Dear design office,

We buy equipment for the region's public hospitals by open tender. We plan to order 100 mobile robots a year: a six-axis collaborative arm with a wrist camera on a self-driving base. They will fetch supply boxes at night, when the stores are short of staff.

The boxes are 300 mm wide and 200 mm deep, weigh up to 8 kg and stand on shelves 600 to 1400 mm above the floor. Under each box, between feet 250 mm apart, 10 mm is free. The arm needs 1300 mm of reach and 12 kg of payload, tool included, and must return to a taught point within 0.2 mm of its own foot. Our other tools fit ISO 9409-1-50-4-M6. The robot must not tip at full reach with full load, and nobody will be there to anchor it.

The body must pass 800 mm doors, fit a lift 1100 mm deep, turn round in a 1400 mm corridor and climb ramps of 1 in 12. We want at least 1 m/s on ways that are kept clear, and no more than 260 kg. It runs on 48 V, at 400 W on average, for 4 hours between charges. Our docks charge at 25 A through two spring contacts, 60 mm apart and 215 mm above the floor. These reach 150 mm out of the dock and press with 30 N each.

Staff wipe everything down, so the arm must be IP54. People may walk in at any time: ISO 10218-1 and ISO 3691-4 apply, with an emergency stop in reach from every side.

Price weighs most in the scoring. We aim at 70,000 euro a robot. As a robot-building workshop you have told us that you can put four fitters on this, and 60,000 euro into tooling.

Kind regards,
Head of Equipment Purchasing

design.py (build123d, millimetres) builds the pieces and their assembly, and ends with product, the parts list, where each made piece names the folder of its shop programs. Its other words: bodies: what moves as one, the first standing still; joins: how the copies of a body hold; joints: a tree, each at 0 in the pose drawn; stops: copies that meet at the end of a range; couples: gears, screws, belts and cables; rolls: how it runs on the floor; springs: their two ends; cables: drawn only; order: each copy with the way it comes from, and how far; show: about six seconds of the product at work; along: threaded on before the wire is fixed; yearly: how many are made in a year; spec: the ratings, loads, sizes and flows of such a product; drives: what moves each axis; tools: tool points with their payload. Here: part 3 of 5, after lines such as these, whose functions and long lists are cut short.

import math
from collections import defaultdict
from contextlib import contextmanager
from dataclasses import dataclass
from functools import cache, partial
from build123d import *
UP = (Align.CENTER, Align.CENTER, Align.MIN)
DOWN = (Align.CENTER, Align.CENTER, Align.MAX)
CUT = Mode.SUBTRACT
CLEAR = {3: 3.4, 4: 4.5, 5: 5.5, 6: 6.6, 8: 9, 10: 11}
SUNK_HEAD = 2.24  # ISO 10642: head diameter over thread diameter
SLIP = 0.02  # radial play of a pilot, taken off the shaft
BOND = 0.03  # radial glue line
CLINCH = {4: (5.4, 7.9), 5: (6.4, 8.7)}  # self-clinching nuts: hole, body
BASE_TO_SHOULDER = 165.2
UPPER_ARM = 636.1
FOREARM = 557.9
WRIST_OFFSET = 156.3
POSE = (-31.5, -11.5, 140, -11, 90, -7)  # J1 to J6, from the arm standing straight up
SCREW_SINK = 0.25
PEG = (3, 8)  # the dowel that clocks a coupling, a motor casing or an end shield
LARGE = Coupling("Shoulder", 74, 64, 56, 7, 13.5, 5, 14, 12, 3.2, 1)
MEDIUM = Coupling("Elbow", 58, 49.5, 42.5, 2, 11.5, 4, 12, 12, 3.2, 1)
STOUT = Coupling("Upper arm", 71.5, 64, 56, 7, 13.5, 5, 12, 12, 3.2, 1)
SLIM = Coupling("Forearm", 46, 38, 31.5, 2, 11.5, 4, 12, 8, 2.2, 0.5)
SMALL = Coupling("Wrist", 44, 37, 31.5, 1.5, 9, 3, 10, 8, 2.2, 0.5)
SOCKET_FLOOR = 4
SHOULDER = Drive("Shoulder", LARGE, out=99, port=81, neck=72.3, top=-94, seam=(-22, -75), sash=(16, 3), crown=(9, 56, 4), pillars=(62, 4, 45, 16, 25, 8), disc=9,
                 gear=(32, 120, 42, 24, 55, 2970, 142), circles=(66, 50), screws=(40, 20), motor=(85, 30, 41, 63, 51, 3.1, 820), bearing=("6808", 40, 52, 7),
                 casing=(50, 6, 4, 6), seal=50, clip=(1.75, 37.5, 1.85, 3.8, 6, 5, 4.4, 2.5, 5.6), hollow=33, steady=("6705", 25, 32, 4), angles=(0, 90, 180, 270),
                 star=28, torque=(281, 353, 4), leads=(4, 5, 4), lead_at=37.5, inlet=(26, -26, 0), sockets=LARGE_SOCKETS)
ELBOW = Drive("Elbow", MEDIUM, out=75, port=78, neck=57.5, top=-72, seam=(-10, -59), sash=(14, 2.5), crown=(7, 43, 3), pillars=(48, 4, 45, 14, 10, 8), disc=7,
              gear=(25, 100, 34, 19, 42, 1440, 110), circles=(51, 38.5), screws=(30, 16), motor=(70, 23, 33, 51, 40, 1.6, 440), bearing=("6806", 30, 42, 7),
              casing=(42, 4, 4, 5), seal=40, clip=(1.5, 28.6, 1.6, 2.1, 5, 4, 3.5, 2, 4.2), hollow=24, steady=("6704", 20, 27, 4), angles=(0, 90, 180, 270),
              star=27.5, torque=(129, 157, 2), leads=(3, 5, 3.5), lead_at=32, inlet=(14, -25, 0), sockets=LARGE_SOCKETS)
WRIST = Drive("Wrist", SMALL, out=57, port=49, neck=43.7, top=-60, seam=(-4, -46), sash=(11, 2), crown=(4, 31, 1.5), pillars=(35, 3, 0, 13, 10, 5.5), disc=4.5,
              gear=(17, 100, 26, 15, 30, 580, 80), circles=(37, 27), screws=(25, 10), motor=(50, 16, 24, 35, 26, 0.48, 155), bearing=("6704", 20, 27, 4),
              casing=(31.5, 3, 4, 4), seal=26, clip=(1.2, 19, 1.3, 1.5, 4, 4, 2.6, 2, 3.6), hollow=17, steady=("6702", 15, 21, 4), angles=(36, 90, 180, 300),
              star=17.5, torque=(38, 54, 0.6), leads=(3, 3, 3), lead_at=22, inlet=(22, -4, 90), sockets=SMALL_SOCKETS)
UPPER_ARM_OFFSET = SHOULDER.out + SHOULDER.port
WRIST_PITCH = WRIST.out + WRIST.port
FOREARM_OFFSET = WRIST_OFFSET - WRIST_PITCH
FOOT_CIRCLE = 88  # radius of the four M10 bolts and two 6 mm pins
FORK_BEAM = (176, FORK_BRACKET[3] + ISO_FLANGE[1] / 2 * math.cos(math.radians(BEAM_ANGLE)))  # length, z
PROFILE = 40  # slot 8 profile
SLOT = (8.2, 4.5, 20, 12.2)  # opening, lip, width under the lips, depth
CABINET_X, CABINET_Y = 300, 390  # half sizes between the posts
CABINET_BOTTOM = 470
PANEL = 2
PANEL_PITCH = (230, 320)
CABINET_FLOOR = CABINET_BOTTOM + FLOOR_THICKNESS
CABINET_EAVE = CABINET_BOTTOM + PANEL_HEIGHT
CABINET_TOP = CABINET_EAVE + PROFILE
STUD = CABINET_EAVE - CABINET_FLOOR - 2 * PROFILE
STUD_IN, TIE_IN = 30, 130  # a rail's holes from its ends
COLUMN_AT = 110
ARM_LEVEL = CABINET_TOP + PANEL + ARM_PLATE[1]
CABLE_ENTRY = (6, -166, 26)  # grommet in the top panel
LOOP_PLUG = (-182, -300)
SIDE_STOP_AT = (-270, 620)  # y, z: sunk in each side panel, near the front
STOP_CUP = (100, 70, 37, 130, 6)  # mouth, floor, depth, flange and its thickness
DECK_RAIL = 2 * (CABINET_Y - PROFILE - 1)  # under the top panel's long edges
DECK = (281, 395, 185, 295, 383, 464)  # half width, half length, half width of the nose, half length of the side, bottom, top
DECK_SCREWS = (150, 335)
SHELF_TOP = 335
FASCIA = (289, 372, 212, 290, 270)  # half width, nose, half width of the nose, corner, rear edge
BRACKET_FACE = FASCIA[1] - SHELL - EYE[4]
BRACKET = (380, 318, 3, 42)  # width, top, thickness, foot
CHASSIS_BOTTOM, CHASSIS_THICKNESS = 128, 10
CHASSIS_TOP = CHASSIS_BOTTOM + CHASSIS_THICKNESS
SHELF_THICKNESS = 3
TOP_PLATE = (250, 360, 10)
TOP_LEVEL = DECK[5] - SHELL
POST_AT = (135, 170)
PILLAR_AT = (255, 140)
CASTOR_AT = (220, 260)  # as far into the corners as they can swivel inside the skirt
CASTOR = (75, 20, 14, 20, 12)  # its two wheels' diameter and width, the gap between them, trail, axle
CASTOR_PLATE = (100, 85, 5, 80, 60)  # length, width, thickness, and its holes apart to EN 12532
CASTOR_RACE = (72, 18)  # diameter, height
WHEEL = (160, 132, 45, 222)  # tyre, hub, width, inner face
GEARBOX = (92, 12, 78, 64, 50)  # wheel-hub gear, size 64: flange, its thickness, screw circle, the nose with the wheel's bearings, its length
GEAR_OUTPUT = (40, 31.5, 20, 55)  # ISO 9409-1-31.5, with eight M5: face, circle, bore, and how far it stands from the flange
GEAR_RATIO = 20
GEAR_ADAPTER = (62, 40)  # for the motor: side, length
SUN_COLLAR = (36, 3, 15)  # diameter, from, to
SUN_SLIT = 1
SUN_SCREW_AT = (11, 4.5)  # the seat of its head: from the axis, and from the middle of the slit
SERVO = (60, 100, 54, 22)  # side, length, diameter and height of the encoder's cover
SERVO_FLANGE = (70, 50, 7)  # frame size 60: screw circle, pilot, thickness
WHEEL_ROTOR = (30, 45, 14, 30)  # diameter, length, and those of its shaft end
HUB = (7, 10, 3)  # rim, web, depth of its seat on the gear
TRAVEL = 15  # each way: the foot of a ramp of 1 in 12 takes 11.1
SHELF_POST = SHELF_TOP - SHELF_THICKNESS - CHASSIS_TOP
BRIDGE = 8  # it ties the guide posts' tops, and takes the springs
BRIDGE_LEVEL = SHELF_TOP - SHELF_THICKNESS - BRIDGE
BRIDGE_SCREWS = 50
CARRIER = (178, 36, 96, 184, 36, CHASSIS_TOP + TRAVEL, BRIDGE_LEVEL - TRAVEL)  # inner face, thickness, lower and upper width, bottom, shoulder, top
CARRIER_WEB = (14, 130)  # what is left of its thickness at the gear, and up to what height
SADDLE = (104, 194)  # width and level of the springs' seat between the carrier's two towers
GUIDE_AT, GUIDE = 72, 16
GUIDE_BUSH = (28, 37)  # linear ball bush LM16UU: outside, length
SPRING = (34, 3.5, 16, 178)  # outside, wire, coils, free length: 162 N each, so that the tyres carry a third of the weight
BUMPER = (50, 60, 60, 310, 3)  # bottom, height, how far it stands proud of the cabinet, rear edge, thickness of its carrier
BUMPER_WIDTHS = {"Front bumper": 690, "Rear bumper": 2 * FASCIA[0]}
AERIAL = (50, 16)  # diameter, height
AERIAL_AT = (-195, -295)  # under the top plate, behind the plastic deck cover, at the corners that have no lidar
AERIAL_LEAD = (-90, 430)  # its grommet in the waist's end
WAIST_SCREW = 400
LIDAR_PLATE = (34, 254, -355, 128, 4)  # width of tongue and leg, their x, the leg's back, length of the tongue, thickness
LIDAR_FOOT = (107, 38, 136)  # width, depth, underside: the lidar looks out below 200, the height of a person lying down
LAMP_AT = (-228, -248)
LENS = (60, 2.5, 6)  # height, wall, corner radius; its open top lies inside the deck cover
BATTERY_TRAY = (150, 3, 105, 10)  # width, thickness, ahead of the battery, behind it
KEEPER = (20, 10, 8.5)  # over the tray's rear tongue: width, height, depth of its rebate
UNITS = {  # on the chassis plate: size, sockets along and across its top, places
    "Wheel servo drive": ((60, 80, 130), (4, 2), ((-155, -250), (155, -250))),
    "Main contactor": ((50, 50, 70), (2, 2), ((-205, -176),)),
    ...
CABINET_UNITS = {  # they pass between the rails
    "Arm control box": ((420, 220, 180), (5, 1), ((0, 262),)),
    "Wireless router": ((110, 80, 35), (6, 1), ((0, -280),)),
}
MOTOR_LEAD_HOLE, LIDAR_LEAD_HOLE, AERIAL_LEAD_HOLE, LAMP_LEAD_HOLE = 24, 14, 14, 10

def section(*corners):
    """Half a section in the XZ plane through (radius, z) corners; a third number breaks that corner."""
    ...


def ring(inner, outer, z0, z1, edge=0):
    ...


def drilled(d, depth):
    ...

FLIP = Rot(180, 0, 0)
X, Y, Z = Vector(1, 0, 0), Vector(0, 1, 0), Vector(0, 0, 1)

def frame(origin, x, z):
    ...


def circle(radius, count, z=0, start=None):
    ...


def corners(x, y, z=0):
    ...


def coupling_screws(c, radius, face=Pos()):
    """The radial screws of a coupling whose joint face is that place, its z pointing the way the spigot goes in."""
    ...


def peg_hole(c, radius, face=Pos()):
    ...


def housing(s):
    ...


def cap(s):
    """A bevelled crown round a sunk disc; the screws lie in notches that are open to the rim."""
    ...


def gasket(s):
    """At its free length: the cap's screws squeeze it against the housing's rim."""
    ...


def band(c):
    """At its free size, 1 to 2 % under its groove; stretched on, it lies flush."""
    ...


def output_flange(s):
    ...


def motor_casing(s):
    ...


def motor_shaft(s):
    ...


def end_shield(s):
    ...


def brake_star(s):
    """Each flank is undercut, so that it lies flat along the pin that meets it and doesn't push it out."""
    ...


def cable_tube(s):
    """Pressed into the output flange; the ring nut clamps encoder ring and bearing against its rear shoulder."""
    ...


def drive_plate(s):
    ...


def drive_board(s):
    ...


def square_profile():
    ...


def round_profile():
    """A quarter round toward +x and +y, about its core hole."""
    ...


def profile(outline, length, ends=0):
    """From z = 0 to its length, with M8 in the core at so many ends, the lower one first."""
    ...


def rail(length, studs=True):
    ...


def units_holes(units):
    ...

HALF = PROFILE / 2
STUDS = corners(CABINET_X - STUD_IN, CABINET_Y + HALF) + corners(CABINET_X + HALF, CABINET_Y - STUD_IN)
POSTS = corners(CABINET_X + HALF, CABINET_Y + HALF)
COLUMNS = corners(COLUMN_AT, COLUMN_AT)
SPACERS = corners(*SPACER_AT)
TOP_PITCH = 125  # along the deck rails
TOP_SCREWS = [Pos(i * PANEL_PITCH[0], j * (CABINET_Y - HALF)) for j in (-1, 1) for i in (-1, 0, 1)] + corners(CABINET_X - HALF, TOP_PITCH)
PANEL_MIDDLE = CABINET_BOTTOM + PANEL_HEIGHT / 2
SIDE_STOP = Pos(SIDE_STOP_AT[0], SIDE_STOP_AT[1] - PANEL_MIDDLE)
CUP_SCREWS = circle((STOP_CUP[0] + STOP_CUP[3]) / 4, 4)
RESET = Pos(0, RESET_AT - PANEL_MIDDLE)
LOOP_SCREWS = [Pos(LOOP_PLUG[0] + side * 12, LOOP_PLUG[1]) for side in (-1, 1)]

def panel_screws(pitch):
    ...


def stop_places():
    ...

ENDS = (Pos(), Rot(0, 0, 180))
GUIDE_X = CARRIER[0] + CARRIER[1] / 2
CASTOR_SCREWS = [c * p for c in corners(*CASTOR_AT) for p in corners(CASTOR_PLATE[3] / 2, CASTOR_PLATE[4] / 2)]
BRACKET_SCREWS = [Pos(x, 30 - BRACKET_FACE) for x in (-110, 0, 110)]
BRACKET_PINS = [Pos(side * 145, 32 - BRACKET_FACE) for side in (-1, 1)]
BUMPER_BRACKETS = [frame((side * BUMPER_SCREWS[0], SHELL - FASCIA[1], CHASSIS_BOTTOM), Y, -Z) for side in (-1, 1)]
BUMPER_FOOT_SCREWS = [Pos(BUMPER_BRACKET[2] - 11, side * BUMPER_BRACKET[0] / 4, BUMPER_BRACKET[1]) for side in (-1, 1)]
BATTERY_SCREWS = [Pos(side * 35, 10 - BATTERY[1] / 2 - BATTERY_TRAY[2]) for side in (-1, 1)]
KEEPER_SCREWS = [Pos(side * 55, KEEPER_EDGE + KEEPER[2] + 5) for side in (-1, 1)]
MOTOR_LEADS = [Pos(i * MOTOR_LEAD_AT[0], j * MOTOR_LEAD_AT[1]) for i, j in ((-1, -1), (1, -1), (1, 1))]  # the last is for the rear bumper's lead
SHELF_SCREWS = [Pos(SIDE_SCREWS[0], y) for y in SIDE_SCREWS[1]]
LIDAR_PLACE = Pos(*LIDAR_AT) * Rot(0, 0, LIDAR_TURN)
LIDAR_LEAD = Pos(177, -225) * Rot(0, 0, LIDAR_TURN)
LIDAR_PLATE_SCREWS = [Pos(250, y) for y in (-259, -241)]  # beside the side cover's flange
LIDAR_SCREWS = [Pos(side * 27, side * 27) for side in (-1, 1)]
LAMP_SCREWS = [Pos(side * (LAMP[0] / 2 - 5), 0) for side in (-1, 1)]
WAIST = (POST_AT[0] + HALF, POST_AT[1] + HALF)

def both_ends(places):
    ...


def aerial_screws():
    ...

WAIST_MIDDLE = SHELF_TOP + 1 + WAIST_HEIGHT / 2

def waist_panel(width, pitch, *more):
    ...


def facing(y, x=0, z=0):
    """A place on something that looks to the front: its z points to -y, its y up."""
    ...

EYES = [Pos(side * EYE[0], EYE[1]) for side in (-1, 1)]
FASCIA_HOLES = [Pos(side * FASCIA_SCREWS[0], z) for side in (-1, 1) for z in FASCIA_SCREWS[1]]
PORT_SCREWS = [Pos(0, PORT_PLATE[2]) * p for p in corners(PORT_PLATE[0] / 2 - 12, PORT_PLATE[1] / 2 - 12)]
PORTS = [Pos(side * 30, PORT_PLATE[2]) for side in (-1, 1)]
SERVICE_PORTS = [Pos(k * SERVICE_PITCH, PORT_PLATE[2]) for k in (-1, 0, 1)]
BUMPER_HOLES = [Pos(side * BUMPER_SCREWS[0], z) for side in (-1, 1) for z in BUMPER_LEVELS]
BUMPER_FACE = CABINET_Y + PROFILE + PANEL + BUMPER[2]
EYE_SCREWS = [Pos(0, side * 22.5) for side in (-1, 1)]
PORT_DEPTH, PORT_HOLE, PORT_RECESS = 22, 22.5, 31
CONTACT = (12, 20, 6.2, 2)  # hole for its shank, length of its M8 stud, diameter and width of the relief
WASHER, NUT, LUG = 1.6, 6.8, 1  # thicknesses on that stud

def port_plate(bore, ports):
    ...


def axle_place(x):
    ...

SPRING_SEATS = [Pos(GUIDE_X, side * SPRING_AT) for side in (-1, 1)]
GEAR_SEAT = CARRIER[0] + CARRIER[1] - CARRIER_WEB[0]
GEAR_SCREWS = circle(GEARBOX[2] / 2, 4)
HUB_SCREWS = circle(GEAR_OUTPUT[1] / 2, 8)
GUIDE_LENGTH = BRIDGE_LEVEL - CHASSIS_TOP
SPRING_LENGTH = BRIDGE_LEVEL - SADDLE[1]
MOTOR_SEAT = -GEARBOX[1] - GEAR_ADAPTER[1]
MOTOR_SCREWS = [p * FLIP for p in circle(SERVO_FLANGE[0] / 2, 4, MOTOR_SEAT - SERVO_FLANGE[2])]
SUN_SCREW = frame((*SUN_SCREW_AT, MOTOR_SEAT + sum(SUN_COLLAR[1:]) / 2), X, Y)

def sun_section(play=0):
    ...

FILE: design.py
def make_wheel_gear():
    """A wheel-hub gear, whose nose carries the bearings into the wheel's middle; z = 0 is the seat of its flange. Its planets are left out"""
    (flange, thick, _, across, length), (side, adapter) = GEARBOX, GEAR_ADAPTER
    nose, bore = across / 2 - SLIP, GEAR_OUTPUT[0] / 2 + 0.1
    with BuildPart() as part:
        revolve(section((0, -thick), (flange / 2, -thick, 1), (flange / 2, 0, 0.5), (nose, 0), (nose, length, 1), (bore, length), (bore, thick), (0, thick)), Axis.Z)
        with BuildSketch(Plane.XY.offset(-thick)):
            RectangleRounded(side, side, 6)
        extrude(amount=-adapter)
        revolve(sun_section(0.05), Axis.Z, mode=CUT)
        with Locations(Pos(0, 0, MOTOR_SEAT) * FLIP):
            drilled(SERVO_FLANGE[1], 3.5)
            with Locations(*circle(SERVO_FLANGE[0] / 2, 4)):
                drilled(5, 12)
        with Locations(SUN_SCREW):  # for the key
            Cylinder(4, side, align=UP, mode=CUT)
        with Locations(*GEAR_SCREWS):
            drilled(6, thick)
    return part.part


def make_wheel_sun():
    """The gear's input; a screw across the slit of its collar clamps the motor's shaft."""
    collar = SUN_COLLAR[0]
    with BuildPart() as part:
        revolve(sun_section(), Axis.Z)
        with Locations(Pos(0, 0, MOTOR_SEAT) * FLIP):
            drilled(WHEEL_ROTOR[2], WHEEL_ROTOR[3] + 1)
            Box(collar, SUN_SLIT, WHEEL_ROTOR[3] - 4, align=(Align.MIN, Align.CENTER, Align.MAX), mode=CUT)
        with Locations(SUN_SCREW):
            Cylinder(3.8, collar, align=UP, mode=CUT)
            drilled(CLEAR[4], SUN_SCREW_AT[1])
            drilled(4, collar)
    return part.part


def wheel_rotor_section(play=0, gap=0):
    across, length, shaft, nose = WHEEL_ROTOR
    r, core, front = shaft / 2 + play, across / 2 + gap, MOTOR_SEAT - (SERVO[1] - length) / 2
    tip, tail = MOTOR_SEAT + nose, MOTOR_SEAT - SERVO[1] - gap
    return section((0, tail), (r, tail), (r, front - length - play), (core, front - length - play), (core, front + play), (r, front + play), (r, tip), (0, tip))


def make_wheel_rotor():
    with BuildPart() as part:
        revolve(wheel_rotor_section(), Axis.Z)
        chamfer(part.edges().group_by(Axis.Z)[-1], 0.5)
    return part.part


def make_wheel_motor():
    """Servo motor with brake and encoder; its corners are hollowed for the screws in its flange."""
    (side, length, cover, height), (_, pilot, thick) = SERVO, SERVO_FLANGE
    with BuildPart() as part:
        with BuildSketch(Plane.XY.offset(MOTOR_SEAT)):
            RectangleRounded(side, side, 4)
        extrude(amount=-length)
        revolve(section((0, MOTOR_SEAT), (pilot / 2 - SLIP, MOTOR_SEAT), (pilot / 2 - SLIP, MOTOR_SEAT + 2.5, 0.5), (0, MOTOR_SEAT + 2.5)), Axis.Z)
        with Locations((0, 0, MOTOR_SEAT - length)):
            Cylinder(cover / 2, height, align=DOWN)
        revolve(wheel_rotor_section(0.05, 0.5), Axis.Z, mode=CUT)
        with Locations(*MOTOR_SCREWS):
            drilled(CLEAR[5], thick)
            Cylinder(6.5, length, align=UP, mode=CUT)
    return part.part


HUB_AT = WHEEL[3] - GEAR_SEAT
HUB_SEAT = GEAR_OUTPUT[3] - HUB_AT
HUB_FACE = HUB_SEAT - HUB[2] + HUB[1]


def make_wheel_shaft():
    """The gear's planet carrier, which ends in the output flange."""
    face, _, _, end = GEAR_OUTPUT
    start = GEARBOX[1] + 0.1
    with BuildPart() as part:
        revolve(section((0, start), (face / 2 - SLIP, start), (face / 2 - SLIP, end, 0.5), (0, end)), Axis.Z)
        with Locations(*[Pos(0, 0, end) * p for p in HUB_SCREWS]):
            drilled(5, 9)
    return part.part


def make_wheel_hub():
    """A cup over the gear's nose."""
    rim, width, (face, _, bore, _) = WHEEL[1] / 2, WHEEL[2], GEAR_OUTPUT
    inside, floor = rim - HUB[0], HUB_SEAT - HUB[2]
    with BuildPart() as part:
        revolve(section((inside, 0, 0.5), (rim, 0, 0.8), (rim, width, 0.8), (inside, width, 0.5), (inside, HUB_FACE), (bore / 2, HUB_FACE, 0.5), (bore / 2, HUB_SEAT, 0.5),
                        (face / 2, HUB_SEAT), (face / 2, floor, 0.5), (inside, floor)), Axis.Z)
        with Locations(*[Pos(0, 0, HUB_FACE) * p for p in HUB_SCREWS]):
            drilled(CLEAR[5], HUB[1])
    return part.part


def make_tyre():
    with BuildPart() as part:
        add(ring(WHEEL[1] / 2 + 3 * BOND, WHEEL[0] / 2, 0, WHEEL[2]))
        fillet([e for e in part.edges().filter_by(GeomType.CIRCLE) if e.radius > WHEEL[0] / 2 - 1], 4)
    return part.part


# ---------------------------------------------------------------- standard parts
HEADS = {"ISO4762": {3: (5.5, 3), 4: (7, 4), 5: (8.5, 5), 6: (10, 6), 8: (13, 8), 10: (16, 10)}, "ISO7380": {3: (5.7, 1.65), 4: (7.6, 2.2), 5: (9.5, 2.75), 6: (10.5, 3.3), 8: (14, 4.4)}}
HEX_KEY = {3: 2, 4: 2.5, 5: 3, 6: 4, 8: 5, 10: 6}


@cache
def screw(standard, d, length):
    r = d / 2
    if standard == "ISO10642":
        head, top = [(r, r - SUNK_HEAD * r), (SUNK_HEAD * r, 0)], 0
    else:
        across, top = HEADS[standard][d]
        crown = [(across / 2, top, d / 10)] if standard == "ISO4762" else [(across / 2, top * 0.15), (across * 0.45, top * 0.45), (across * 0.34, top * 0.8), (across * 0.22, top)]
        head = [(r, 0), (across / 2, 0), *crown]
    with BuildPart() as part:
        revolve(section((0, -length), (r, -length, 0.4), *head, (0, top)), Axis.Z)
        with BuildSketch(Plane.XY.offset(top)):
            RegularPolygon(HEX_KEY[d] / 2, 6, major_radius=False)
        extrude(amount=-0.35 * d, mode=CUT)
    return part.part


def dowel(d, length):
    with BuildPart() as part:
        revolve(section((0, 0), (d / 2, 0, d / 12), (d / 2, length, d / 12), (0, length)), Axis.Z)
    return part.part


def clinch_nut(d):
    hole, body = CLINCH[d]
    with BuildPart() as part:
        revolve(section((d / 2, -0.9), (hole / 2, -0.9), (hole / 2, 0), (body / 2, 0), (body / 2, 2), (d / 2, 2)), Axis.Z)
    return part.part


def make_nut():
    with BuildPart() as part:
        with BuildSketch():
            RegularPolygon(6.5, 6, major_radius=False)
            Circle(4, mode=CUT)
        extrude(amount=6.8)
    return part.part


CASTOR_AXLE = Pos(-CASTOR[3], 0, CASTOR[0] / 2 - CHASSIS_BOTTOM)
CASTOR_HUBS = [CASTOR_AXLE * Rot(side * 90, 0, 0) * Pos(0, 0, CASTOR[2] / 2) for side in (-1, 1)]
CASTOR_WHEELS = [f"castor {k} wheel {n}" for k in range(1, 5) for n in (1, 2)]


def castor_track(play):
    """Between the two races of the swivel; the balls are left out"""
    r, top, low = CASTOR_RACE[0] / 2 - 5 - play, -CASTOR_PLATE[2], -CASTOR_PLATE[2] - CASTOR_RACE[1]
    return [(r, top), (r, low + 5 + play), (r - 3, low + 5 + play), (r - 3, low)]


def make_castor_plate():
    (length, width, thick, *pitch), (race, height) = CASTOR_PLATE, CASTOR_RACE
    with BuildPart() as part:
        with BuildSketch():
            RectangleRounded(length, width, 8)
            with GridLocations(*pitch, 2, 2):
                Circle(CLEAR[8] / 2, mode=CUT)
        extrude(amount=-thick)
        revolve(section(*castor_track(0), (race / 2, -thick - height, 2), (race / 2, -thick)), Axis.Z)
    return part.part


def make_castor_fork():
    """The inner race, a web between the two wheels, and their axle."""
    (_, tread, gap, trail, axle), track = CASTOR, castor_track(0.1)
    neck, low = track[-1]
    with BuildPart() as part:
        revolve(section((0, track[0][1]), *track[:-1], (neck, low - 10, 3), (0, low - 10)), Axis.Z)
        with BuildSketch(Plane.XZ):
            level = CASTOR_AXLE.position.Z
            Polygon((4 - neck, low - 8), (-trail - 16, level), (16 - trail, level), (neck - 4, low - 8), align=None)
            with Locations((-trail, level)):
                Circle(16)
        extrude(amount=gap / 2 - 0.2, both=True)
        with Locations(*CASTOR_HUBS):
            with Locations((0, 0, tread)):
                Cylinder(axle / 2, tread + 1, align=DOWN)
                Cylinder(axle - 2, 3.8, align=DOWN)
    return part.part


def make_castor_wheel():
    across, tread, _, _, axle = CASTOR
    with BuildPart() as part:
        Cylinder(across / 2, tread, align=UP)
        fillet(part.edges().filter_by(GeomType.CIRCLE), 3)
        with Locations((0, 0, tread)):
            drilled(axle + 0.2, tread)
            drilled(across - 25, 4)
    return part.part


EMERGENCY_STOP_D = 22  # threaded body in the hole
EMERGENCY_STOP_COLLAR = 29.5  # collar diameter
EMERGENCY_STOP_COLLAR_H = 11  # collar height
EMERGENCY_STOP_HEAD = 40  # mushroom head diameter
EMERGENCY_STOP_HEAD_H = 19  # head height
EMERGENCY_STOP_RISE = 39  # head's top above the panel, without a key
EMERGENCY_STOP_TRAVEL = 5  # travel to the latch
EMERGENCY_STOP_KEY_D = 0  # lock barrel in the head, 0 for twist release
EMERGENCY_STOP_PANEL = 2  # panel thickness that it is drawn for
EMERGENCY_STOP_MAX_PANEL = 5  # thickest panel
EMERGENCY_STOP_NUT = 29  # fixing ring diameter
EMERGENCY_STOP_NUT_H = 6  # fixing ring height
EMERGENCY_STOP_DEEP = 47  # depth behind the panel's front, without solder tabs
EMERGENCY_STOP_BLOCK_W = 10  # width of one contact block
EMERGENCY_STOP_BLOCK_L = 38  # length of the contact blocks
EMERGENCY_STOP_BLOCKS = 2  # contact blocks side by side
EMERGENCY_STOP_SCREW = 5.5  # head of a terminal screw, turned from behind (0: solder tabs)
EMERGENCY_STOP_TERM_W = 0  # solder tab's width (0: screw terminals)
EMERGENCY_STOP_TERM_T = 0  # solder tab's thickness
EMERGENCY_STOP_TERM_L = 0  # solder tab's length


def make_emergency_stop_body():
    with BuildPart() as body:
        Cylinder(EMERGENCY_STOP_COLLAR / 2, EMERGENCY_STOP_COLLAR_H, align=(Align.CENTER, Align.CENTER, Align.MIN))
        fillet(body.edges().group_by(Axis.Z)[-1], 1.2)
        Cylinder(EMERGENCY_STOP_D / 2, EMERGENCY_STOP_MAX_PANEL + EMERGENCY_STOP_NUT_H + 2, rotation=(180, 0, 0), align=(Align.CENTER, Align.CENTER, Align.MIN))
        with Locations((0, 0, EMERGENCY_STOP_COLLAR_H)):
            Cylinder(0.41 * EMERGENCY_STOP_D + 0.15, 2 * EMERGENCY_STOP_TRAVEL + 2, mode=Mode.SUBTRACT)  # the head's stem slides here
    return body.part


def make_emergency_stop_head():
    with BuildPart() as head:
        with Locations((0, 0, EMERGENCY_STOP_RISE - EMERGENCY_STOP_HEAD_H / 2)):
            Cylinder(EMERGENCY_STOP_HEAD / 2, EMERGENCY_STOP_HEAD_H)
        fillet(head.edges().group_by(Axis.Z)[-1], 0.5 * EMERGENCY_STOP_HEAD_H)
        fillet(head.edges().group_by(Axis.Z)[0], 1.5)
        with Locations((0, 0, EMERGENCY_STOP_COLLAR_H - 0.8)):
            Cylinder(0.41 * EMERGENCY_STOP_D, EMERGENCY_STOP_RISE - EMERGENCY_STOP_COLLAR_H - 2, align=(Align.CENTER, Align.CENTER, Align.MIN))
        if EMERGENCY_STOP_KEY_D:
            with Locations((0, 0, EMERGENCY_STOP_RISE - 1)):
                Cylinder(EMERGENCY_STOP_KEY_D / 2, 5, align=(Align.CENTER, Align.CENTER, Align.MIN))
            with Locations((0, 0, EMERGENCY_STOP_RISE + 4)):
                Box(2, 0.55 * EMERGENCY_STOP_KEY_D, 6, mode=Mode.SUBTRACT)  # keyway
        else:
            with BuildSketch(Plane.XY.offset(EMERGENCY_STOP_RISE)):  # arrows that show the way to turn
                for a in (0, 120, 240):
                    SlotArc(CenterArc((0, 0), 0.19 * EMERGENCY_STOP_HEAD, a, 60), 0.035 * EMERGENCY_STOP_HEAD)
                    with Locations(Location((0.19 * EMERGENCY_STOP_HEAD * math.cos(math.radians(a)), 0.19 * EMERGENCY_STOP_HEAD * math.sin(math.radians(a)), 0), (0, 0, a + 30))):
                        RegularPolygon(0.07 * EMERGENCY_STOP_HEAD, 3)
            extrude(amount=-0.7, mode=Mode.SUBTRACT)
    return head.part


def make_emergency_stop_nut():
    with BuildPart() as nut:
        with Locations((0, 0, -EMERGENCY_STOP_PANEL - EMERGENCY_STOP_NUT_H / 2)):
            Cylinder(EMERGENCY_STOP_NUT / 2, EMERGENCY_STOP_NUT_H)
            with PolarLocations(EMERGENCY_STOP_NUT / 2, 12):
                Cylinder(0.05 * EMERGENCY_STOP_NUT, EMERGENCY_STOP_NUT_H, mode=Mode.SUBTRACT)
            Cylinder(EMERGENCY_STOP_D / 2, EMERGENCY_STOP_NUT_H, mode=Mode.SUBTRACT)
    return nut.part

def make_emergency_stop_contacts():
    top = -EMERGENCY_STOP_MAX_PANEL - EMERGENCY_STOP_NUT_H - 2
    with BuildPart() as contacts:
        with Locations((0, 0, top - 3)):
            Box(EMERGENCY_STOP_COLLAR, EMERGENCY_STOP_COLLAR, 6)  # coupling on the body's end
        fillet(contacts.edges().filter_by(Axis.Z), 2)
        with Locations((0, 0, (top - 6 - EMERGENCY_STOP_DEEP) / 2)):
            with GridLocations(EMERGENCY_STOP_BLOCK_W, 0, EMERGENCY_STOP_BLOCKS, 1):
                Box(EMERGENCY_STOP_BLOCK_W - 0.3, EMERGENCY_STOP_BLOCK_L, EMERGENCY_STOP_DEEP + top - 6)
        if EMERGENCY_STOP_SCREW:
            with GridLocations(EMERGENCY_STOP_BLOCK_W, EMERGENCY_STOP_BLOCK_L, EMERGENCY_STOP_BLOCKS, 2):
                with Locations((0, 0, 8 - EMERGENCY_STOP_DEEP)):
                    Box(4.5, 12, 4.5, mode=Mode.SUBTRACT)  # the wire goes in at the block's end
            with GridLocations(EMERGENCY_STOP_BLOCK_W, EMERGENCY_STOP_BLOCK_L - 10, EMERGENCY_STOP_BLOCKS, 2):
                with Locations((0, 0, -EMERGENCY_STOP_DEEP)):
                    Cylinder(EMERGENCY_STOP_SCREW / 2 + 0.5, 6, mode=Mode.SUBTRACT)
                with Locations((0, 0, 2.2 - EMERGENCY_STOP_DEEP)):
                    Cylinder(EMERGENCY_STOP_SCREW / 2, 2.4)  # terminal screw, sunk
                with Locations((0, 0, 1 - EMERGENCY_STOP_DEEP)):
                    Box(EMERGENCY_STOP_SCREW, 1, 1.6, mode=Mode.SUBTRACT)
        else:
            with Locations((0, 0, -EMERGENCY_STOP_DEEP - EMERGENCY_STOP_TERM_L / 2)):
                with GridLocations(EMERGENCY_STOP_BLOCK_W, EMERGENCY_STOP_BLOCK_L - 1.6 * EMERGENCY_STOP_TERM_W, EMERGENCY_STOP_BLOCKS, 2):
                    Box(EMERGENCY_STOP_TERM_W, EMERGENCY_STOP_TERM_T, EMERGENCY_STOP_TERM_L)
    return contacts.part


# ---------------------------------------------------------------- pieces that come in sizes
def make_shoulder_housing():
    return housing(SHOULDER)


def make_shoulder_cap():
    return cap(SHOULDER)


def make_shoulder_gasket():
    return gasket(SHOULDER)


def make_shoulder_output_flange():
    return output_flange(SHOULDER)


def make_shoulder_motor_casing():
    return motor_casing(SHOULDER)


def make_shoulder_motor_shaft():
    return motor_shaft(SHOULDER)


def make_shoulder_end_shield():
    return end_shield(SHOULDER)


def make_shoulder_brake_star():
    return brake_star(SHOULDER)


def make_shoulder_cable_tube():
    return cable_tube(SHOULDER)


def make_shoulder_drive_plate():
    return drive_plate(SHOULDER)


def make_shoulder_drive_board():
    return drive_board(SHOULDER)


def make_elbow_housing():
    return housing(ELBOW)


def make_elbow_cap():
    return cap(ELBOW)


def make_elbow_gasket():
    return gasket(ELBOW)


def make_elbow_output_flange():
    return output_flange(ELBOW)


def make_elbow_motor_casing():
    return motor_casing(ELBOW)


def make_elbow_motor_shaft():
    return motor_shaft(ELBOW)


def make_elbow_end_shield():
    return end_shield(ELBOW)


def make_elbow_brake_star():
    return brake_star(ELBOW)


def make_elbow_cable_tube():
    return cable_tube(ELBOW)


def make_elbow_drive_plate():
    return drive_plate(ELBOW)


def make_elbow_drive_board():
    return drive_board(ELBOW)


def make_wrist_housing():
    return housing(WRIST)


def make_wrist_cap():
    return cap(WRIST)


def make_wrist_gasket():
    return gasket(WRIST)


def make_wrist_output_flange():
    return output_flange(WRIST)


def make_wrist_motor_casing():
    return motor_casing(WRIST)


def make_wrist_motor_shaft():
    return motor_shaft(WRIST)


def make_wrist_end_shield():
    return end_shield(WRIST)


def make_wrist_brake_star():
    return brake_star(WRIST)


def make_wrist_cable_tube():
    return cable_tube(WRIST)


def make_wrist_drive_plate():
    return drive_plate(WRIST)


def make_wrist_drive_board():
    return drive_board(WRIST)


def make_shoulder_band():
    return band(LARGE)


def make_upper_arm_band():
    return band(STOUT)


def make_elbow_band():
    return band(MEDIUM)


def make_forearm_band():
    return band(SLIM)


def make_wrist_band():
    return band(SMALL)


def make_short_rail():
    return rail(2 * CABINET_X)


def make_long_rail():
    return rail(2 * CABINET_Y)


def make_deck_rail():
    return rail(DECK_RAIL, studs=False)


def make_short_edge_rail():
    return profile(round_profile(), 2 * CABINET_X)


def make_long_edge_rail():
    return profile(round_profile(), 2 * CABINET_Y)


def make_corner_post():
    return profile(round_profile(), CABINET_EAVE - CABINET_FLOOR, ends=1)


def make_stud():
    return profile(square_profile(), STUD, ends=2)


def make_shelf_post():
    return profile(square_profile(), SHELF_POST, ends=2)


def make_column():
    return profile(square_profile(), CABINET_TOP - TOP_LEVEL, ends=2)


def make_frame_post():
    return profile(square_profile(), TOP_LEVEL - TOP_PLATE[2] - CHASSIS_TOP, ends=2)


def make_fork_beam():
    return profile(square_profile(), FORK_BEAM[0])


def make_waist_end():
    return waist_panel(2 * WAIST[0], POST_AT[0], (AERIAL_LEAD_HOLE, [Pos(AERIAL_LEAD[0], AERIAL_LEAD[1] - WAIST_MIDDLE)]))


def make_waist_side():
    return waist_panel(2 * WAIST[1], POST_AT[1])


def make_charge_plate():
    return port_plate(CONTACT[0], PORTS)


def make_service_plate():
    return port_plate(PORT_HOLE, SERVICE_PORTS)


def make_wheel_spring():
    return ring(SPRING[0] / 2 - SPRING[1], SPRING[0] / 2, 0, SPRING_LENGTH)


# ---------------------------------------------------------------- where each copy sits, and the order in which it goes in
PLACES, BODIES = defaultdict(list), defaultdict(list, base=[])
JOINS, JOINTS, COUPLES, DRIVES, STOPS, SPRINGS, CABLES, ORDER = [], [], [], [], [], [], [], []
STAGES, SCREWS = [ORDER], {}
SCREW_NAMES = {"ISO4762": "Cap screw", "ISO7380": "Button screw", "ISO10642": "Sunk screw"}
CAP, BUTTON, SUNK = SCREW_NAMES
PEG_NAME = f"Dowel {PEG[0]}x{PEG[1]}"
LIQUID, PATCH = ", thread lock", ", nylon patch"  # the patch is for covers, and for screws that touch plastics


def point(place, at=(0, 0, 0)):
    return [round(v, 3) for v in (place * Pos(*at)).position]


def heading(place, way=Z):
    return [round(v, 6) + 0 for v in (place * Pos(*way)).position - place.position]


def copy(piece, body, place):
    PLACES[piece].append(place)
    BODIES[body].append(f"{piece}-{len(PLACES[piece])}")
    return BODIES[body][-1]


def step(names, way, travel):
    STAGES[-1].append({"put": names, "from": way, "travel": travel} if STAGES[-1] else {"put": names})
    return names


def put(piece, body, places, way=Z, travel=60, to=None, join="glue"):
    """Copies come in from that way, given in their own coordinates; those that come from one side share a step."""
    places, sides = places if isinstance(places, list) else [places], defaultdict(list)
    names = [copy(piece, body, place) for place in places]
    for name, place in zip(names, places):
        sides[tuple(heading(place, way))].append(name)
    for side, some in sides.items():
        step(some, list(side), travel)
    JOINS.extend([name, to, join] for name in names if to)
    return names[0]


def stretch(piece, body, place):
    name = copy(piece, body, place)
    STAGES[-1].append({"put": [name], "in_place": "opened"})
    return name


def fasten(standard, d, length, body, places, travel=0, lock=LIQUID):
    piece = f"{SCREW_NAMES[standard]} M{d}x{length}{lock}"
    SCREWS[piece] = f"{standard} M{d}x{length}"
    put(piece, body, places, Z, travel or length + 2)


def clinch(d, places, sheet):
    put(f"Clinch nut M{d}", "base", places, travel=5, to=sheet, join="press")


@contextmanager
def group(name, way, travel, then=None):
    STAGES.append([])
    yield
    steps = STAGES.pop()
    STAGES[-1].append({"group": name, "steps": steps})
    moves = {"path": [[v * travel for v in way], then]} if then else {"from": way, "travel": travel}
    STAGES[-1].append({"put": ["@" + name], **(moves if len(STAGES[-1]) > 1 else {})})


def joint(name, kind, on, moves, place, way=Z, **more):
    JOINTS.append({"name": name, "type": kind, "on": on, "moves": moves, "at": point(place), "axis": heading(place, way), **more})


def build_wheel(side, end):
    carrier_body, wheel_body, spinning, gear = f"{side} carrier", f"{side} wheel", f"{side} wheel rotor", end * axle_place(GEAR_SEAT)
    guides, bridge_place = [end * Pos(GUIDE_X, j * GUIDE_AT, 0) for j in (-1, 1)], end * Pos(GUIDE_X, 0, BRIDGE_LEVEL)
    seats, hub_place = [end * Pos(0, 0, SADDLE[1]) * p for p in SPRING_SEATS], gear * Pos(0, 0, HUB_AT)
    with group(f"{side} wheel unit", heading(end, X), 300):
        carrier = put("Wheel carrier", carrier_body, end)
        for level, way in ((CARRIER[5], -Z), (CARRIER[6] - GUIDE_BUSH[1], Z)):
            put("Guide bush", carrier_body, [g * Pos(0, 0, level) for g in guides], way, 40, to=carrier)
        put("Spring pilot", carrier_body, seats, travel=10, to=carrier, join="press")
        _, sun, output = step([copy("Wheel gear", carrier_body, gear), copy("Wheel gear sun", spinning, gear), copy("Wheel gear shaft", wheel_body, gear)], heading(gear, -Z), 100)
        fasten(CAP, 6, 25, carrier_body, [gear * Pos(0, 0, CARRIER_WEB[0]) * p for p in GEAR_SCREWS])
        motor, magnets = step([copy("Wheel motor", carrier_body, gear), copy("Wheel motor rotor", spinning, gear)], heading(gear, -Z), 40)
        fasten(CAP, 5, 16, carrier_body, [gear * p for p in MOTOR_SCREWS], SERVO[1] + SERVO[3] + 16)
        fasten(CAP, 4, 12, spinning, gear * SUN_SCREW, GEAR_ADAPTER[0])
        JOINS.append([sun, magnets, "clamp"])
        with group(f"{side} wheel", heading(gear), 60):
            hub = put("Wheel hub", wheel_body, hub_place)
            put("Tyre", wheel_body, hub_place, to=hub)
        fasten(CAP, 5, 14, wheel_body, [hub_place * Pos(0, 0, HUB_FACE) * p for p in HUB_SCREWS])
    put("Guide post", "base", [g * Pos(0, 0, CHASSIS_TOP) for g in guides], travel=GUIDE_LENGTH + 5)
    fasten(CAP, 8, 22, "base", [g * Pos(0, 0, CHASSIS_BOTTOM) * FLIP for g in guides])
    for seat in seats:
        spring = put("Wheel spring", carrier_body, seat, travel=20)
        SPRINGS.append({"copy": spring, "from": [carrier_body, point(seat)], "to": ["base", point(seat, (0, 0, SPRING_LENGTH))]})
    with group(f"{side} bridge", [0, 0, 1], 20):
        bridge = put("Guide bridge", "base", bridge_place)
        put("Spring pilot", "base", [p * Pos(0, 0, SPRING_LENGTH) * FLIP for p in seats], travel=10, to=bridge, join="press")
    fasten(SUNK, 8, 20, "base", [g * Pos(0, 0, BRIDGE_LEVEL + BRIDGE - SCREW_SINK) for g in guides])
    joint(f"{side} suspension", "slide", "base", carrier_body, guides[0] * Pos(0, 0, SADDLE[1]), range=[-TRAVEL, TRAVEL])
    joint(wheel_body, "hinge", carrier_body, wheel_body, Pos(*point(hub_place)), X)
    STOPS.extend({"joint": f"{side} suspension", "at": at, "between": [carrier, stop]} for at, stop in ((-TRAVEL, "Chassis plate-1"), (TRAVEL, bridge)))
    joint(spinning, "hinge", carrier_body, spinning, Pos(*point(gear, (0, 0, MOTOR_SEAT - SERVO[1] / 2))), X)
    COUPLES.append({"follows": spinning, "drive": wheel_body, "ratio": GEAR_RATIO, "between": [sun, output], "unit": True})
    DRIVES.append({"joint": wheel_body, "by": [motor, magnets], "rated": 22, "peak": 60, "speed": 860, "brake": True})


def set_units(units, level, d, length):
    for piece, (_, _, places) in units.items():
        put(piece, "base", [Pos(x, y, level) for x, y in places], travel=20)
    fasten(CAP, d, length, "base", [Pos(0, 0, level + 3) * p for p in units_holes(units)], lock=PATCH)


def build_end(name, end):
    face = end * facing(-BRACKET_FACE)
    back = face * Pos(0, 0, -BRACKET[2])
    put("Dowel 6x12", "base", [end * Pos(0, 0, CHASSIS_TOP - 8) * p for p in BRACKET_PINS], travel=15, to="Chassis plate-1", join="press")
    with group(f"{name} sensors", [0, 0, 1], 5, heading(end, -60 * Y)):
        bracket = put("Sensor bracket", "base", end)
        clinch(4, [back * p * FLIP for p in PORT_SCREWS], bracket)
        clinch(5, [back * p * FLIP for p in FASCIA_HOLES], bracket)
        put("Depth camera", "base", [face * p for p in EYES])
        fasten(CAP, 3, 8, "base", [back * e * p * FLIP for e in EYES for p in EYE_SCREWS])
        with group(f"{name} plate", heading(face), 40):
            if name == "front":
                put("Charge plate", "base", face)
                put("Charge contact", "base", [face * p * Pos(0, 0, PORT_DEPTH - 3) for p in PORTS])
                for piece, level in (("Washer M8", 0), ("Nut M8", WASHER), ("Ring terminal", WASHER + NUT), ("Nut M8", WASHER + NUT + LUG)):
                    put(piece, "base", [face * p * Pos(0, 0, -level) * FLIP for p in PORTS], travel=25)
            else:
                put("Service plate", "base", face)
                for port, piece in zip(SERVICE_PORTS, ("Key switch", "Brake release button", "Charging socket")):
                    put(piece, "base", face * port * Pos(0, 0, PORT_DEPTH - 3))
                    put("Panel nut", "base", face * port * FLIP, travel=25)
        fasten(CAP, 4, 22, "base", [face * Pos(0, 0, PORT_DEPTH - 5) * p for p in PORT_SCREWS], lock=PATCH)
        put("Standoff M5x25", "base", [face * p for p in FASCIA_HOLES], travel=12)
    fasten(CAP, 5, 10, "base", [end * Pos(0, 0, CHASSIS_TOP + BRACKET[2]) * p for p in BRACKET_SCREWS], lock=PATCH)


def build_base():
    put("Chassis plate", "base", Pos(0, 0, CHASSIS_BOTTOM))
    under = Pos(0, 0, CHASSIS_BOTTOM)
    put("Motor lead grommet", "base", [under * p for p in MOTOR_LEADS], travel=15)
    put("Frame post", "base", corners(*POST_AT, CHASSIS_TOP))
    put("Shelf post", "base", corners(*PILLAR_AT, CHASSIS_TOP))
    fasten(CAP, 8, 30, "base", [under * p * FLIP for p in corners(*POST_AT) + corners(*PILLAR_AT)])
    put("Bumper bracket", "base", both_ends(BUMPER_BRACKETS), travel=20)
    fasten(CAP, 6, 12, "base", both_ends([bracket * p for bracket in BUMPER_BRACKETS for p in BUMPER_FOOT_SCREWS]))
    for k, at in enumerate(corners(*CASTOR_AT, CHASSIS_BOTTOM), 1):
        place, fork = at * Rot(0, 0, -90), f"castor {k} fork"
        wheels = [(f"castor {k} wheel {n}", place * hub) for n, hub in enumerate(CASTOR_HUBS, 1)]
        step([copy("Castor plate", "base", at), copy("Castor fork", fork, place), *[copy("Castor wheel", *wheel) for wheel in wheels]], [0, 0, -1], 30)
        joint(f"castor {k} swivel", "hinge", "base", fork, place * Pos(0, 0, -CASTOR_PLATE[2] - CASTOR_RACE[1] / 2))
        for wheel, hub in wheels:
            joint(wheel, "hinge", fork, wheel, Pos(*point(hub, (0, 0, CASTOR[1] / 2))), X)
    fasten(CAP, 8, 14, "base", [under * Pos(0, 0, -CASTOR_PLATE[2]) * p * FLIP for p in CASTOR_SCREWS], CHASSIS_BOTTOM + 10)
    for side, end in zip(("right", "left"), ENDS):
        build_wheel(side, end)
    put("Battery keeper", "base", Pos(0, 0, CHASSIS_TOP), travel=10)
    fasten(CAP, 5, 18, "base", [Pos(0, 0, CHASSIS_TOP + KEEPER[1]) * p for p in KEEPER_SCREWS])
    put("Battery", "base", Pos(0, 0, CHASSIS_TOP), -Y, 560)
    fasten(CAP, 5, 10, "base", [Pos(0, 0, CHASSIS_TOP + BATTERY_TRAY[1]) * p for p in BATTERY_SCREWS], lock=PATCH)
    for name, end in zip(("front", "rear"), ENDS):
        build_end(name, end)
    set_units(UNITS, CHASSIS_TOP, 5, 10)
    shelf, on = Pos(0, 0, SHELF_TOP - SHELF_THICKNESS), Pos(0, 0, SHELF_TOP)
    with group("shelf", [0, 0, 1], 130):
        sheet = put("Shelf", "base", shelf)
        clinch(4, both_ends([shelf * p * FLIP for p in LIDAR_PLATE_SCREWS]), sheet)
        put("Lidar lead grommet", "base", both_ends([shelf * LIDAR_LEAD]), travel=10)
        put("Lamp lens", "base", both_ends([on * Pos(*LAMP_AT)]))
        put("Corner lamp", "base", both_ends([on * Pos(*LAMP_AT, LENS[1])]))
        fasten(BUTTON, 4, 12, "base", both_ends([shelf * Pos(*LAMP_AT) * p * FLIP for p in LAMP_SCREWS]), lock=PATCH)
    fasten(BUTTON, 8, 25, "base", corners(*PILLAR_AT, SHELF_TOP))
    fasten(BUTTON, 6, 10, "base", corners(GUIDE_X, BRIDGE_SCREWS, SHELF_TOP))
    for side, end in zip(("right", "left"), ENDS):
        with group(f"{side} cover", heading(end, X), 60):
            cover = put("Side cover", "base", end * frame((FASCIA[0], 0, SHELF_TOP - SHELF_THICKNESS), -X, -Z))
            clinch(4, [end * shelf * Pos(0, 0, -PANEL) * p * FLIP for p in SHELF_SCREWS], cover)
    fasten(BUTTON, 4, 8, "base", both_ends([on * p for p in SHELF_SCREWS]), lock=PATCH)
    put("Fascia", "base", list(ENDS), -Y, 120)
    fasten(BUTTON, 5, 10, "base", both_ends([facing(-FASCIA[1]) * p for p in FASCIA_HOLES]), lock=PATCH)
    for piece, end in zip(BUMPER_WIDTHS, ENDS):
        put(piece, "base", end, -Y, 80)
    fasten(BUTTON, 5, 10, "base", both_ends([facing(-FASCIA[1] - BUMPER[4]) * p for p in BUMPER_HOLES]), BUMPER_FACE - FASCIA[1] + 10, PATCH)
    lidars = both_ends([Pos(0, 0, LIDAR_FOOT[2] + LIDAR_PLATE[4]) * LIDAR_PLACE])
    put("Lidar plate", "base", list(ENDS), travel=150)
    fasten(BUTTON, 4, 10, "base", both_ends([on * Pos(0, 0, LIDAR_PLATE[4]) * p for p in LIDAR_PLATE_SCREWS]), lock=PATCH)
    put("Lidar", "base", lidars)
    fasten(BUTTON, 4, 8, "base", [p * Pos(0, 0, 3) * q for p in lidars for q in LIDAR_SCREWS], lock=PATCH)
    for k in range(4):
        face, pitch = Rot(0, 0, 90 * k) * facing(-WAIST[1 - k % 2]), POST_AT[k % 2]
        screws = [face * Pos(side * pitch, WAIST_SCREW) for side in (-1, 1)]
        put("Slot nut M8", "base", [p * Rot(0, 0, 90) for p in screws], X, 65)
        panel = put("Waist side" if k % 2 else "Waist end", "base", face * Pos(0, WAIST_MIDDLE), Y, 120)
        fasten(BUTTON, 8, 12, "base", [p * Pos(0, 0, PANEL) for p in screws], lock=PATCH)
        put("Light strip", "base", face * Pos(0, WAIST_SCREW, PANEL), travel=10, to=panel)
    put("Aerial lead grommet", "base", both_ends([facing(-WAIST[1], *AERIAL_LEAD)]), travel=10)
    top = Pos(0, 0, TOP_LEVEL)
    with group("top plate", [0, 0, 1], 40):
        put("Top plate", "base", top * Pos(0, 0, -TOP_PLATE[2]))
        put("Column", "base", [top * p for p in COLUMNS])
        fasten(CAP, 8, 30, "base", [top * Pos(0, 0, -TOP_PLATE[2]) * p * FLIP for p in COLUMNS])
        put("Aerial", "base", both_ends([top * Pos(*AERIAL_AT, -TOP_PLATE[2]) * FLIP]), travel=20)
        fasten(BUTTON, 4, 10, "base", [top * Pos(0, 0, -TOP_PLATE[2] - 3) * p * FLIP for p in aerial_screws()], AERIAL[1] + 10, PATCH)
    fasten(SUNK, 8, 30, "base", corners(*POST_AT, TOP_LEVEL - SCREW_SINK))
    put("Deck cover", "base", Pos(), travel=420)
    fasten(BUTTON, 5, 10, "base", corners(*DECK_SCREWS, DECK[5]), lock=PATCH)
    put("Spacer", "base", [top * p for p in SPACERS])


# the cabinet's sides: x along the side, y up, z outward; half length, pitch of the panel's screws, its rail and its panel
SIDES = [(Rot(0, 0, 90 * k) * facing(-(CABINET_X, CABINET_Y)[1 - k % 2] - PROFILE), (CABINET_X, CABINET_Y)[k % 2], PANEL_PITCH[k % 2], ("Short", "Long")[k % 2], panel)
         for k, panel in enumerate(("Front panel", "Side panel", "Rear panel", "Side panel"))]


def put_rail(piece, side, level, depth, holes, nuts):
    face, half = side[0], DECK_RAIL / 2 if piece == "Deck rail" else side[1]
    with group(f"{piece} {len(PLACES[piece]) + 1}", [0, 0, 1], 50):
        put(piece, "base", face * frame((-half, level, -depth), holes, X))
        put("Slot nut M8", "base", [face * frame(at, X, way) for at, way in nuts], X, 2 * half)


def build_stop(seat):
    name = f"stop button {len(PLACES['Stop button head']) + 1}"
    button = step([copy("Stop button body", "base", seat), copy("Stop button head", name, seat)], heading(seat), 30)
    put("Stop button nut", "base", seat, -Z, 20)
    put("Stop button contacts", "base", seat, -Z, 20)
    joint(name, "slide", "base", name, seat * Pos(0, 0, EMERGENCY_STOP_RISE), -Z, range=[0, EMERGENCY_STOP_TRAVEL], holds_by=button)


def build_side_panel(place):
    """The left one is turned over, so that both have their button near the front."""
    sheet = place if heading(place)[0] > 0 else place * Pos(0, 0, PANEL) * Rot(0, 180, 0)
    cup = place * Pos(SIDE_STOP_AT[0] * heading(place)[0], SIDE_STOP.position.Y)
    put("Side panel", "base", sheet)
    put("Stop button cup", "base", cup, -Z, 10)
    fasten(BUTTON, 4, 8, "base", [cup * Pos(0, 0, PANEL) * p for p in CUP_SCREWS], lock=PATCH)
    build_stop(cup * Pos(0, 0, -STOP_CUP[2]))


def build_cabinet():
    floor, lower, upper = Pos(0, 0, CABINET_BOTTOM), CABINET_FLOOR + HALF, CABINET_EAVE - HALF
    turned = [Rot(0, 0, a) for a in (180, 90, 270, 0)]
    with group("cabinet frame", [0, 0, 1], 340):
        put("Cabinet floor", "base", floor)
        put("Edge trim", "base", floor, travel=10)
        set_units(CABINET_UNITS, CABINET_FLOOR, 4, 8)
        for side in SIDES:
            put_rail(f"{side[3]} rail", side, lower, HALF, -Y, [((i * side[2], lower, 0), Z) for i in (-1, 0, 1)])
        put("Stud", "base", [Pos(0, 0, lower + HALF) * p for p in STUDS])
        fasten(BUTTON, 8, 60, "base", [floor * p * FLIP for p in STUDS])
        for side in SIDES:
            put_rail(f"{side[3]} rail", side, upper, HALF, Y, [((i * side[2], upper, 0), Z) for i in (-1, 0, 1)])
        fasten(CAP, 8, 45, "base", [Pos(0, 0, CABINET_EAVE - SLOT[3] - 0.5) * p for p in STUDS])
        put("Corner post", "base", [Pos(0, 0, CABINET_FLOOR) * p * t for p, t in zip(POSTS, turned)], travel=290)
        fasten(BUTTON, 8, 25, "base", [floor * p * FLIP for p in POSTS])
        for side in SIDES:
            face, half, pitch, kind, _ = side
            ties, level = [i * (half - TIE_IN) for i in (-1, 1)], CABINET_EAVE + HALF
            inner, inner_ties, screws = ("Short rail", ties, (-pitch, 0, pitch)) if kind == "Short" else ("Deck rail", [i * (DECK_RAIL / 2 - TIE_IN) for i in (-1, 1)], (-TOP_PITCH, TOP_PITCH))
            put_rail(f"{kind} edge rail", side, level, HALF, Y, [((x, CABINET_EAVE, -HALF), -Y) for x in ties] + [((x, level, -PROFILE), -Z) for x in inner_ties])
            fasten(CAP, 8, 50, "base", [face * frame((x, CABINET_EAVE - PROFILE, -HALF), X, -Y) for x in ties])
            put_rail(inner, side, level, 3 * HALF, -Z, [((x, CABINET_TOP, -3 * HALF), Y) for x in screws])
            fasten(CAP, 8, 50, "base", [face * frame((x, level, -2 * PROFILE), X, -Z) for x in inner_ties])
        for k, (p, t) in enumerate(zip(POSTS, turned), 1):
            put("Corner cap", "base", Pos(0, 0, CABINET_EAVE) * p * t, to=f"Corner post-{k}", join="press")
    fasten(CAP, 8, 22, "base", [Pos(0, 0, CABINET_FLOOR) * p for p in SPACERS])
    for face, _, pitch, _, piece in SIDES:
        place = face * Pos(0, PANEL_MIDDLE)
        with group(f"{piece} {len(PLACES[piece]) + 1}", heading(place), 100):
            if piece == "Side panel":
                build_side_panel(place)
            else:
                put(piece, "base", place)
            if piece == "Rear panel":
                for p in stop_places():
                    build_stop(place * Pos(0, 0, PANEL) * p)
                put("Reset button", "base", place * Pos(0, 0, PANEL) * RESET, travel=40)
                put("Panel nut", "base", place * RESET * FLIP, travel=40)
        fasten(BUTTON, 8, 12, "base", [place * Pos(0, 0, PANEL) * p for p in panel_screws(pitch)], lock=PATCH)
    lid, on = Pos(0, 0, CABINET_TOP), Pos(0, 0, CABINET_TOP + PANEL)
    with group("top panel", [0, 0, 1], 30):
        put("Top panel", "base", lid)
        put("Grommet", "base", lid * Pos(*CABLE_ENTRY[:2]), travel=10)
        put("Network coupler", "base", on * Pos(*LOOP_PLUG))
        fasten(BUTTON, 4, 10, "base", [lid * p * FLIP for p in LOOP_SCREWS], lock=PATCH)
    fasten(BUTTON, 8, 12, "base", [on * p for p in TOP_SCREWS], lock=PATCH)
    plate_name = put("Arm plate", "base", on)
    fasten(SUNK, 8, 40, "base", corners(COLUMN_AT, COLUMN_AT, ARM_LEVEL - SCREW_SINK))
    put("Dowel 6x20", "base", circle(FOOT_CIRCLE, 2, ARM_LEVEL - 12, 0), to=plate_name, join="press")


# the links' frames: z along the link, y along its horizontal axis
LINKS = ("base", "shoulder", "upper arm", "forearm", "wrist 1", "wrist 2", "end module")
F0 = Pos(0, 0, ARM_LEVEL)
F1 = F0 * Pos(0, 0, BASE_TO_SHOULDER) * Rot(0, 0, POSE[0])
F2 = F1 * Rot(0, POSE[1], 0)
F3 = F2 * Pos(0, 0, UPPER_ARM) * Rot(0, POSE[2], 0)
F4 = F3 * Pos(0, -WRIST_OFFSET, FOREARM) * Rot(0, POSE[3], 0)
F5 = F4 * Pos(0, 0, WRIST_PITCH) * Rot(0, 0, POSE[4])
F6 = F5 * Rot(0, POSE[5], 0)
KNUCKLE = F3 * frame((0, -FOREARM_OFFSET, 0), Z, -Y)
END = F6 * frame((0, 0, 0), Z, -Y)
AXES = (  # size, the housing's link and frame, the output's link and frame, and whether the output's z is the axis or its opposite
    (SHOULDER, 1, F1 * frame((0, 0, 0), -Y, -Z), 0, F0 * frame((0, 0, BASE_TO_SHOULDER), X, -Z), -1),
    (SHOULDER, 2, F2 * frame((0, -UPPER_ARM_OFFSET, 0), Z, Y), 1, F1 * frame((0, -UPPER_ARM_OFFSET, 0), Z, Y), 1),
    (ELBOW, 2, F2 * frame((0, -UPPER_ARM_OFFSET, UPPER_ARM), -Z, Y), 3, F3 * frame((0, -UPPER_ARM_OFFSET, 0), Z, Y), 1),
    (WRIST, 3, F3 * frame((0, -FOREARM_OFFSET, FOREARM), -Z, -Y), 4, F4 * frame((0, WRIST_PITCH, 0), -Z, -Y), -1),
    (WRIST, 4, F4 * frame((0, 0, 0), Y, Z), 5, F5 * frame((0, 0, -WRIST_PITCH), Y, Z), 1),
    (WRIST, 5, F5 * frame((0, 0, 0), -Z, -Y), 6, END, -1),
)


def couple(c, body, face):
    """The screws and the band of a coupling."""
    fasten(SUNK, c.screw, c.screw_length, body, coupling_screws(c, c.groove - SCREW_SINK, face), 40)
    stretch(f"{c.name} band", body, face)


def clock(c, body, face, socket):
    """The dowel that stands into a coupling's socket."""
    put(PEG_NAME, body, peg_hole(c, min(c.seat - 2.5, c.groove - PEG[1] - 0.3), face), travel=12, to=socket, join="press")


def set_sockets(sockets, body, seat, travel):
    put(f"{sockets[0]} socket block", body, seat, travel=travel)
    fasten(CAP, 3, 8, body, seat * Pos(0, 0, SOCKET_FLOOR), travel, PATCH)


def set_bearing(bearing, inner_body, outer_body, seat, way):
    return step([copy(f"Bearing {bearing[0]} inner ring", inner_body, seat), copy(f"Bearing {bearing[0]} outer ring", outer_body, seat)], heading(seat, way), 50)
